**Background**

Small machine shops hold drills, reamers and end mills in ER20 chucks. They need a 6 mm ER20 spring collet, the sleeve that centres a round shank in the chuck and grips it. Chuck, nut and tool are already on the bench. We expect to sell 20,000 a year.

**Goals**

- Grip any cylindrical shank from 6 mm (h6) down to 5 mm, and let go when the nut is undone.
- Run-out of 0.015 mm at most on a 6 mm pin.
- With the nut at its working 35 N m, hold 5 N m of cutting torque, and 500 N sideways acting 30 mm ahead of the front face.
- Support at least 25 mm of shank.
- Last 10,000 tool changes with any mix of these shanks, and still take a 6 mm shank by hand.
- Survive a nut tightened to 80 N m, the series limit.
- Clip into the nut by hand, and come out of the chuck with it.

**Constraints**

- Interfaces follow ISO 15488. The datum is the plane on which the nut's lip pulls.
  - Chuck socket: 8° a side, 20 mm across at 6.4 mm behind the datum.
  - Nut seat: 30° a side, 21 mm across at the datum, narrowing forwards.
  - Nut lip: needs clear space 2.8 mm wide behind the datum, down to 17.4 mm diameter.
  - Ends: 4.8 mm ahead of the datum and 26.7 mm behind it.
- The nut thrusts with about 7 kN at 35 N m and 16 kN at 80 N m.
- Flood coolant and fine chips are normal. Sealing is not required.
- Factory cost: 20 dollars at most.
- The maker is a precision turning and grinding shop. Its mill has three axes, and its grinder takes at most 0.5 mm off a face.

# The design

**What the two cones and the 1 mm range demand**

The outside is nearly settled by chuck and nut. My freedom lies in how a hard steel sleeve shrinks by 1 mm, stays parallel and springs back.

- **Travel:** closing the bore by 1 mm draws the collet 0.5 / tan 8° = 3.6 mm into the socket. The nut moves a further 0.5 / tan 30° = 0.9 mm.
- **Grip:** at 7 kN of thrust and friction of 0.1 (5.7°), the cones press inwards with 7 × (1/tan 13.7° + 1/tan 35.7°) = about 38 kN.
- **Slip torque:** 0.1 × 38 kN × 3 mm = about 11 N m on a 6 mm shank, and 9.5 N m on 5 mm.
- **Overload:** 16 kN of thrust gives about 88 kN on the shank.

**Letting a closed sleeve shrink**

| Option | What happens at 1 mm of closing | Verdict |
|---|---|---|
| One slot right through | It must lose π × 1 = 3.1 mm of width, and the sleeve bends off round | Loses on run-out |
| Slots from the front only | The closed rear ring, 14.3 mm across, would have to enter a socket 1 mm smaller | Cannot close |
| Four slots from each end | Each narrows by 3.14 / 4 = 0.79 mm, so a 0.8 mm slot shuts | No margin |
| Six from each end, alternating | Each narrows by 0.52 mm at its open end; 0.28 mm remains | Chosen |
| Eight from each end | Bore lands are 18.85 / 16 − 0.8 = 0.38 mm wide | Too thin |

Six and six give twelve beams, joined by webs at alternate ends into one closed zigzag spring. Both ends can shrink, so the bore can close parallel. Where both sets of slots run side by side, each land is 18.85 / 12 − 0.8 = 0.77 mm wide.

The slots are 0.8 mm wide. A web bends across the slot's width, so a 0.6 mm slot would raise its bending strain by about a third (0.8 / 0.6) and leave only 0.08 mm of closing margin.

**Gripping the shank over the whole length**

The 6 mm bore has no relief. With a 0.6 mm chamfer at each mouth it grips over 31.5 − 1.2 = 30.3 mm. If only the front 15 mm gripped, the peak pressure that the 500 N side load adds would be about three times as high. After the slots, 317 mm² of bore remains, so the mean pressure is 38 kN / 317 mm² = about 120 MPa at 35 N m.

**Webs shaped by the saw**

A slitting saw leaves a curved floor, so its diameter shapes the webs. I choose 40 mm.

- **Smaller saw:** a 32 mm saw through the same end points would shorten the rear webs at the bore from 4.0 to about 1.5 mm and leave little metal to join the beams.
- **Larger saw:** a 50 mm saw would lengthen the rear webs at the bore from 4.0 to about 5.9 mm and stiffen the spring.

The front slots run out on the taper 0.5 mm from the rear face. The rear slots leave front webs 5.1 mm long at the bore.

Tightening on an undersize shank puts the outer edge of the front webs in tension, so that edge must not taper to nothing. The rear slot's floor stops 1.5 mm short of the front face, and a shallow second plunge carries the slot on over the web. This leaves a blunt top 1.5 mm long and 14 mm across. It lies inside the nose cone, which is 15.5 mm across at the front face, so the nut presses on twelve separate beams and never on a web.

**Catching the nut's lip**

The groove is 2.8 mm wide and 17.4 mm across at the root, as the lip needs. Its front wall is square, because the nut pulls there. The pull is needed: an 8° taper sticks once friction passes tan 8° = 0.14, which a dry or fretted seat can reach.

A 0.3 mm chamfer and a 0.2 mm radius break the head's edge, and 1.45 mm of wall height remains above the root. The crest is then 20.6 mm across, and the land behind the groove 20.9 mm.

**Hard enough to spring, rigid enough to grind**

The webs need a high yield through their full depth, so I choose spring steel 67SiCr5, hardened to 46 HRC. Its yield is about 1,350 MPa. A case-hardened steel would leave a softer core in the webs.

Cost decides the slitting. Wire erosion after hardening would cost an estimated 170 dollars a collet, against about 5 for sawing the soft blank. Grinding the slots in is out too, since this shop's grinder removes only 0.5 mm.

Sawing first raises a problem: twelve free beams would move in the quench and under the grinding wheel. So the blank carries an extra 0.45 mm ring at each end, within the grinder's limit. The saw runs out in these rings and leaves a bridge over each slot's open end. Each slot's floor meets the finished face at 6.8 mm across, inside the 7.2 mm chamfer. Cutting that chamfer last removes the bridges and frees the spring.

| Piece | Material | Process | What it asks of the shape |
|---|---|---|---|
| Collet, 1 off | Spring steel 67SiCr5, annealed 22 mm bar | Turn, with grinding stock | All outside faces turned about one axis |
| | | Saw slots soft on an indexing fixture; deburr | Opposite slots share a plane; one saw width |
| | | Harden and temper | Symmetric, both ends still bridged |
| | | Grind cones between centres, then the bore with the taper in a master socket | Bore under six diameters long, end rings included |
| | | Grind faces, chamfer mouths, polish, oil | Slot ends inside the chamfers |

At 20,000 a year the indexing fixture is worth making for the three-axis mill. Only the bar is bought.

**From bench to spindle**

One piece needs no factory assembly. The user wipes the faces dry, tilts the collet over the nut's lip and snaps it in. The nut is started on the chuck, the shank goes in, and the nut is tightened to torque. It is never tightened on an empty collet.

**Check against the brief**

| Target | Verdict |
|---|---|
| ISO 15488 interfaces | Met: 8° and 30° cones, 20 mm gauge diameter, groove and end positions as given |
| Shanks from 6 to 5 mm | Met in geometry at 5 mm: 0.28 mm of slot remains. Not shown at 6 mm: the bore and the largest h6 shank are both 6.000 mm, so the bore needs a plus tolerance, which isn't in the model yet |
| Release of the shank | To be tested |
| Run-out 0.015 mm | To be tested on every collet; I set the limit at 0.010 mm |
| 5 N m of cutting torque | Met by calculation: 9.5 N m at the worst end, 5 mm |
| 500 N sideways | Met by calculation: it adds about 28 MPa at the bore's end, against 38 kN / 571 mm² = 67 MPa of clamping over the full bore surface |
| 25 mm of support | Met: 30.3 mm |
| 10,000 tool changes, 6 mm shank still goes in | Likely missed on 5 mm shanks: the web tips may crack after 500 to 2,000 clampings, and a 6 mm shank may have to spring open a bore of 6 − 0.03 = 5.97 mm; to be tested, see below |
| Nut at 80 N m | Missed on a 5 mm shank: an estimated 0.07 mm of permanent set. On 6 mm the mean pressure is 88 kN / 317 mm² = about 280 MPa; to be tested |
| Clips in and pulls out by the nut | To be tested; I expect 20 to 50 N to snap in |
| Coolant and chips | Not shown: coolant passes through, but chips can jam slots that close to 0.28 mm, and the steel can rust once its oil is washed off; both to be tested. The slots must be blown clean at tool changes |
| 20 dollars | Not costed; soft sawing and a single piece serve it, but the whole route must be priced before release |

The weak spot is repeated clamping on undersize shanks. Closing to 5 mm already stresses the web tips at the bore to an estimated 1,100 MPa. At 35 N m those tips yield, and the bore may keep up to 0.03 mm of set. Small cracks may start there after 500 to 2,000 such clampings; I expect them to stop in the compressed metal. The blunt front edge should last 20,000. One piece must still cover the full 1 mm range, so before release the webs must be shortened at the bore, though not to the 1.5 mm rejected above, until they stand 10,000 clampings on a 5 mm shank, and a nut at 80 N m. The model doesn't have this change yet: its webs are still 4.0 mm long at the bore at the rear and 5.1 mm at the front. Trial collets need a repeated clamping test on a 5 mm pin before the first lot is made.

design.py (build123d, millimetres) builds the pieces and their assembly, and ends with product, the parts list, where each made piece names the folder of its shop programs. Its other words: order: each copy with the way it comes from, and how far; stands: false if it is held, hung or bolted down; part_of: the larger machine; yearly: how many are made in a year; spec: the ratings, loads, sizes and flows of such a product.

FILE: design.py
from math import radians, tan

from build123d import *


# Envelope: ER20, ISO 15488
LENGTH = 31.5
CONE_D = 21  # where each cone, carried on, meets its wall of the groove

# Body: seats in an ER20 chuck, ISO 15488
TAPER_ANGLE = 8
GAUGE_D = 20
GAUGE_BACK = 6.4  # behind the groove's front wall
LAND_D = 20.9
REAR_FILLET = 0.5

# Head and groove: take the seat and lip of an ER20 nut, ISO 15488
NOSE_ANGLE = 30
HEAD_LENGTH = 4.8
GROOVE_D = 17.4
GROOVE_WIDTH = 2.8
BACK_CHAMFER = 0.3
CREST_FILLET = 0.2

# Bore: takes a cylindrical shank of 6 h6 over its whole length, and closes to 5
BORE_D = 6
BORE_CHAMFER = 0.6
RUN_OUT = 0.01  # of the bore to the taper, at most

# Slots: each is plunged with a slitting saw, and leaves a web at one end
SLOTS_PER_END = 6
SLOT_WIDTH = 0.8
RIM_LENGTH = 0.5  # from the rear face to where a front slot runs out
WEB_D = 14  # over the webs on the front face
WEB_TOP = 1.5  # length of those webs' blunt top, which an undersize shank puts in tension
OPEN_D = 6.8  # a slot's floor leaves its open end here, within the bore's chamfer
SAW_D = 40


def slope(angle):
    return tan(radians(angle))


def saw_centre(rear, front):
    """The saw's axis as (radius, z), from the two ends of the slot's floor."""
    centre = RadiusArc(rear, front, SAW_D / 2).arc_center
    return centre.X, centre.Y


# The axis is z, with the rear face at 0
HEAD_Z = LENGTH - HEAD_LENGTH
GROOVE_Z = HEAD_Z - GROOVE_WIDTH
REAR_R = GAUGE_D / 2 - (HEAD_Z - GAUGE_BACK) * slope(TAPER_ANGLE)
LAND_Z = (LAND_D / 2 - REAR_R) / slope(TAPER_ANGLE)
CREST_Z = HEAD_Z + BACK_CHAMFER
CREST_R = CONE_D / 2 - BACK_CHAMFER * slope(NOSE_ANGLE)
BACK_R = CREST_R - BACK_CHAMFER * slope(NOSE_ANGLE)
FACE_R = CONE_D / 2 - HEAD_LENGTH * slope(NOSE_ANGLE)
SLOT_PITCH = 180 / SLOTS_PER_END
FRONT_SAW = saw_centre((REAR_R + RIM_LENGTH * slope(TAPER_ANGLE), RIM_LENGTH), (OPEN_D / 2, LENGTH))
REAR_SAW = saw_centre((OPEN_D / 2, 0), (WEB_D / 2, LENGTH - WEB_TOP))
NOSE_SAW = ((WEB_D + SAW_D) / 2, LENGTH)  # a shallow second plunge carries a rear slot on over its web


def outline():
    """The outside as (radius, z), from the rear face to the front face, without the groove."""
    with BuildLine() as line:
        FilletPolyline((0, 0), (REAR_R, 0), (LAND_D / 2, LAND_Z), radius=REAR_FILLET)
        Polyline((LAND_D / 2, LAND_Z), (LAND_D / 2, GROOVE_Z), (BACK_R, HEAD_Z))
        FilletPolyline((BACK_R, HEAD_Z), (CREST_R, CREST_Z), (FACE_R, LENGTH), radius=CREST_FILLET)
        Polyline((FACE_R, LENGTH), (0, LENGTH), (0, 0))
    return line.wire()


def make_collet():
    with BuildPart() as collet:
        # Taper, land and head
        with BuildSketch(Plane.XZ):
            make_face(outline().edges())
        revolve(axis=Axis.Z)

        # Extraction groove
        with BuildSketch(Plane.XZ):
            with Locations((GROOVE_D / 2, GROOVE_Z)):
                Rectangle(CONE_D - GROOVE_D, GROOVE_WIDTH, align=Align.MIN)
        revolve(axis=Axis.Z, mode=Mode.SUBTRACT)

        # Through bore with a chamfer at each mouth
        with BuildSketch(Plane.XZ):
            Polygon((0, 0), (BORE_D / 2 + BORE_CHAMFER, 0), (BORE_D / 2, BORE_CHAMFER),
                    (BORE_D / 2, LENGTH - BORE_CHAMFER), (BORE_D / 2 + BORE_CHAMFER, LENGTH), (0, LENGTH), align=None)
        revolve(axis=Axis.Z, mode=Mode.SUBTRACT)

        # Front and rear slots in turn make the twelve beams one zigzag spring
        # The rear slots cut through the rear rim instead of stopping at it, so that both ends close
        for k, saws in enumerate([[FRONT_SAW], [REAR_SAW, NOSE_SAW]] * SLOTS_PER_END):
            with BuildSketch(Plane.XZ.rotated((0, 0, k * SLOT_PITCH))):
                with Locations(*saws):
                    Circle(SAW_D / 2)
            extrude(amount=SLOT_WIDTH / 2, both=True, mode=Mode.SUBTRACT)
    return collet.part


if __name__ == "__main__":
    assembly = Compound(children=[
        Location((0, 0, LAND_D / 2), (0, 90, SLOT_PITCH / 2)) * make_collet(),  # Collet-1
    ])

product = {
    "name": "ER20 spring collet, 6 mm",
    "yearly": 20000,
    # The grade is 67SiCr5, bought as annealed bar and hardened to 46 HRC
    "pieces": {"Collet": {"folder": "collet", "material": "spring steel", "finish": "polished steel"}},
    "order": [{"put": ["Collet-1"]}],
    "stands": False,
    "part_of": "ER20 collet chuck",
    "spec": {
        "size": [LENGTH, CONE_D, CONE_D],
        "grams": 41,
        "mates": [["Collet-1", "ER20 collet"]],
        # The nut's thrust at 80 N m, the most for ER20; it bears all round the nose cone, not at a point
        "loads": [{"on": "Collet-1", "newtons": 16000, "way": [-1, 0, 0], "at": [LENGTH, 0, LAND_D / 2]}],
    },
}
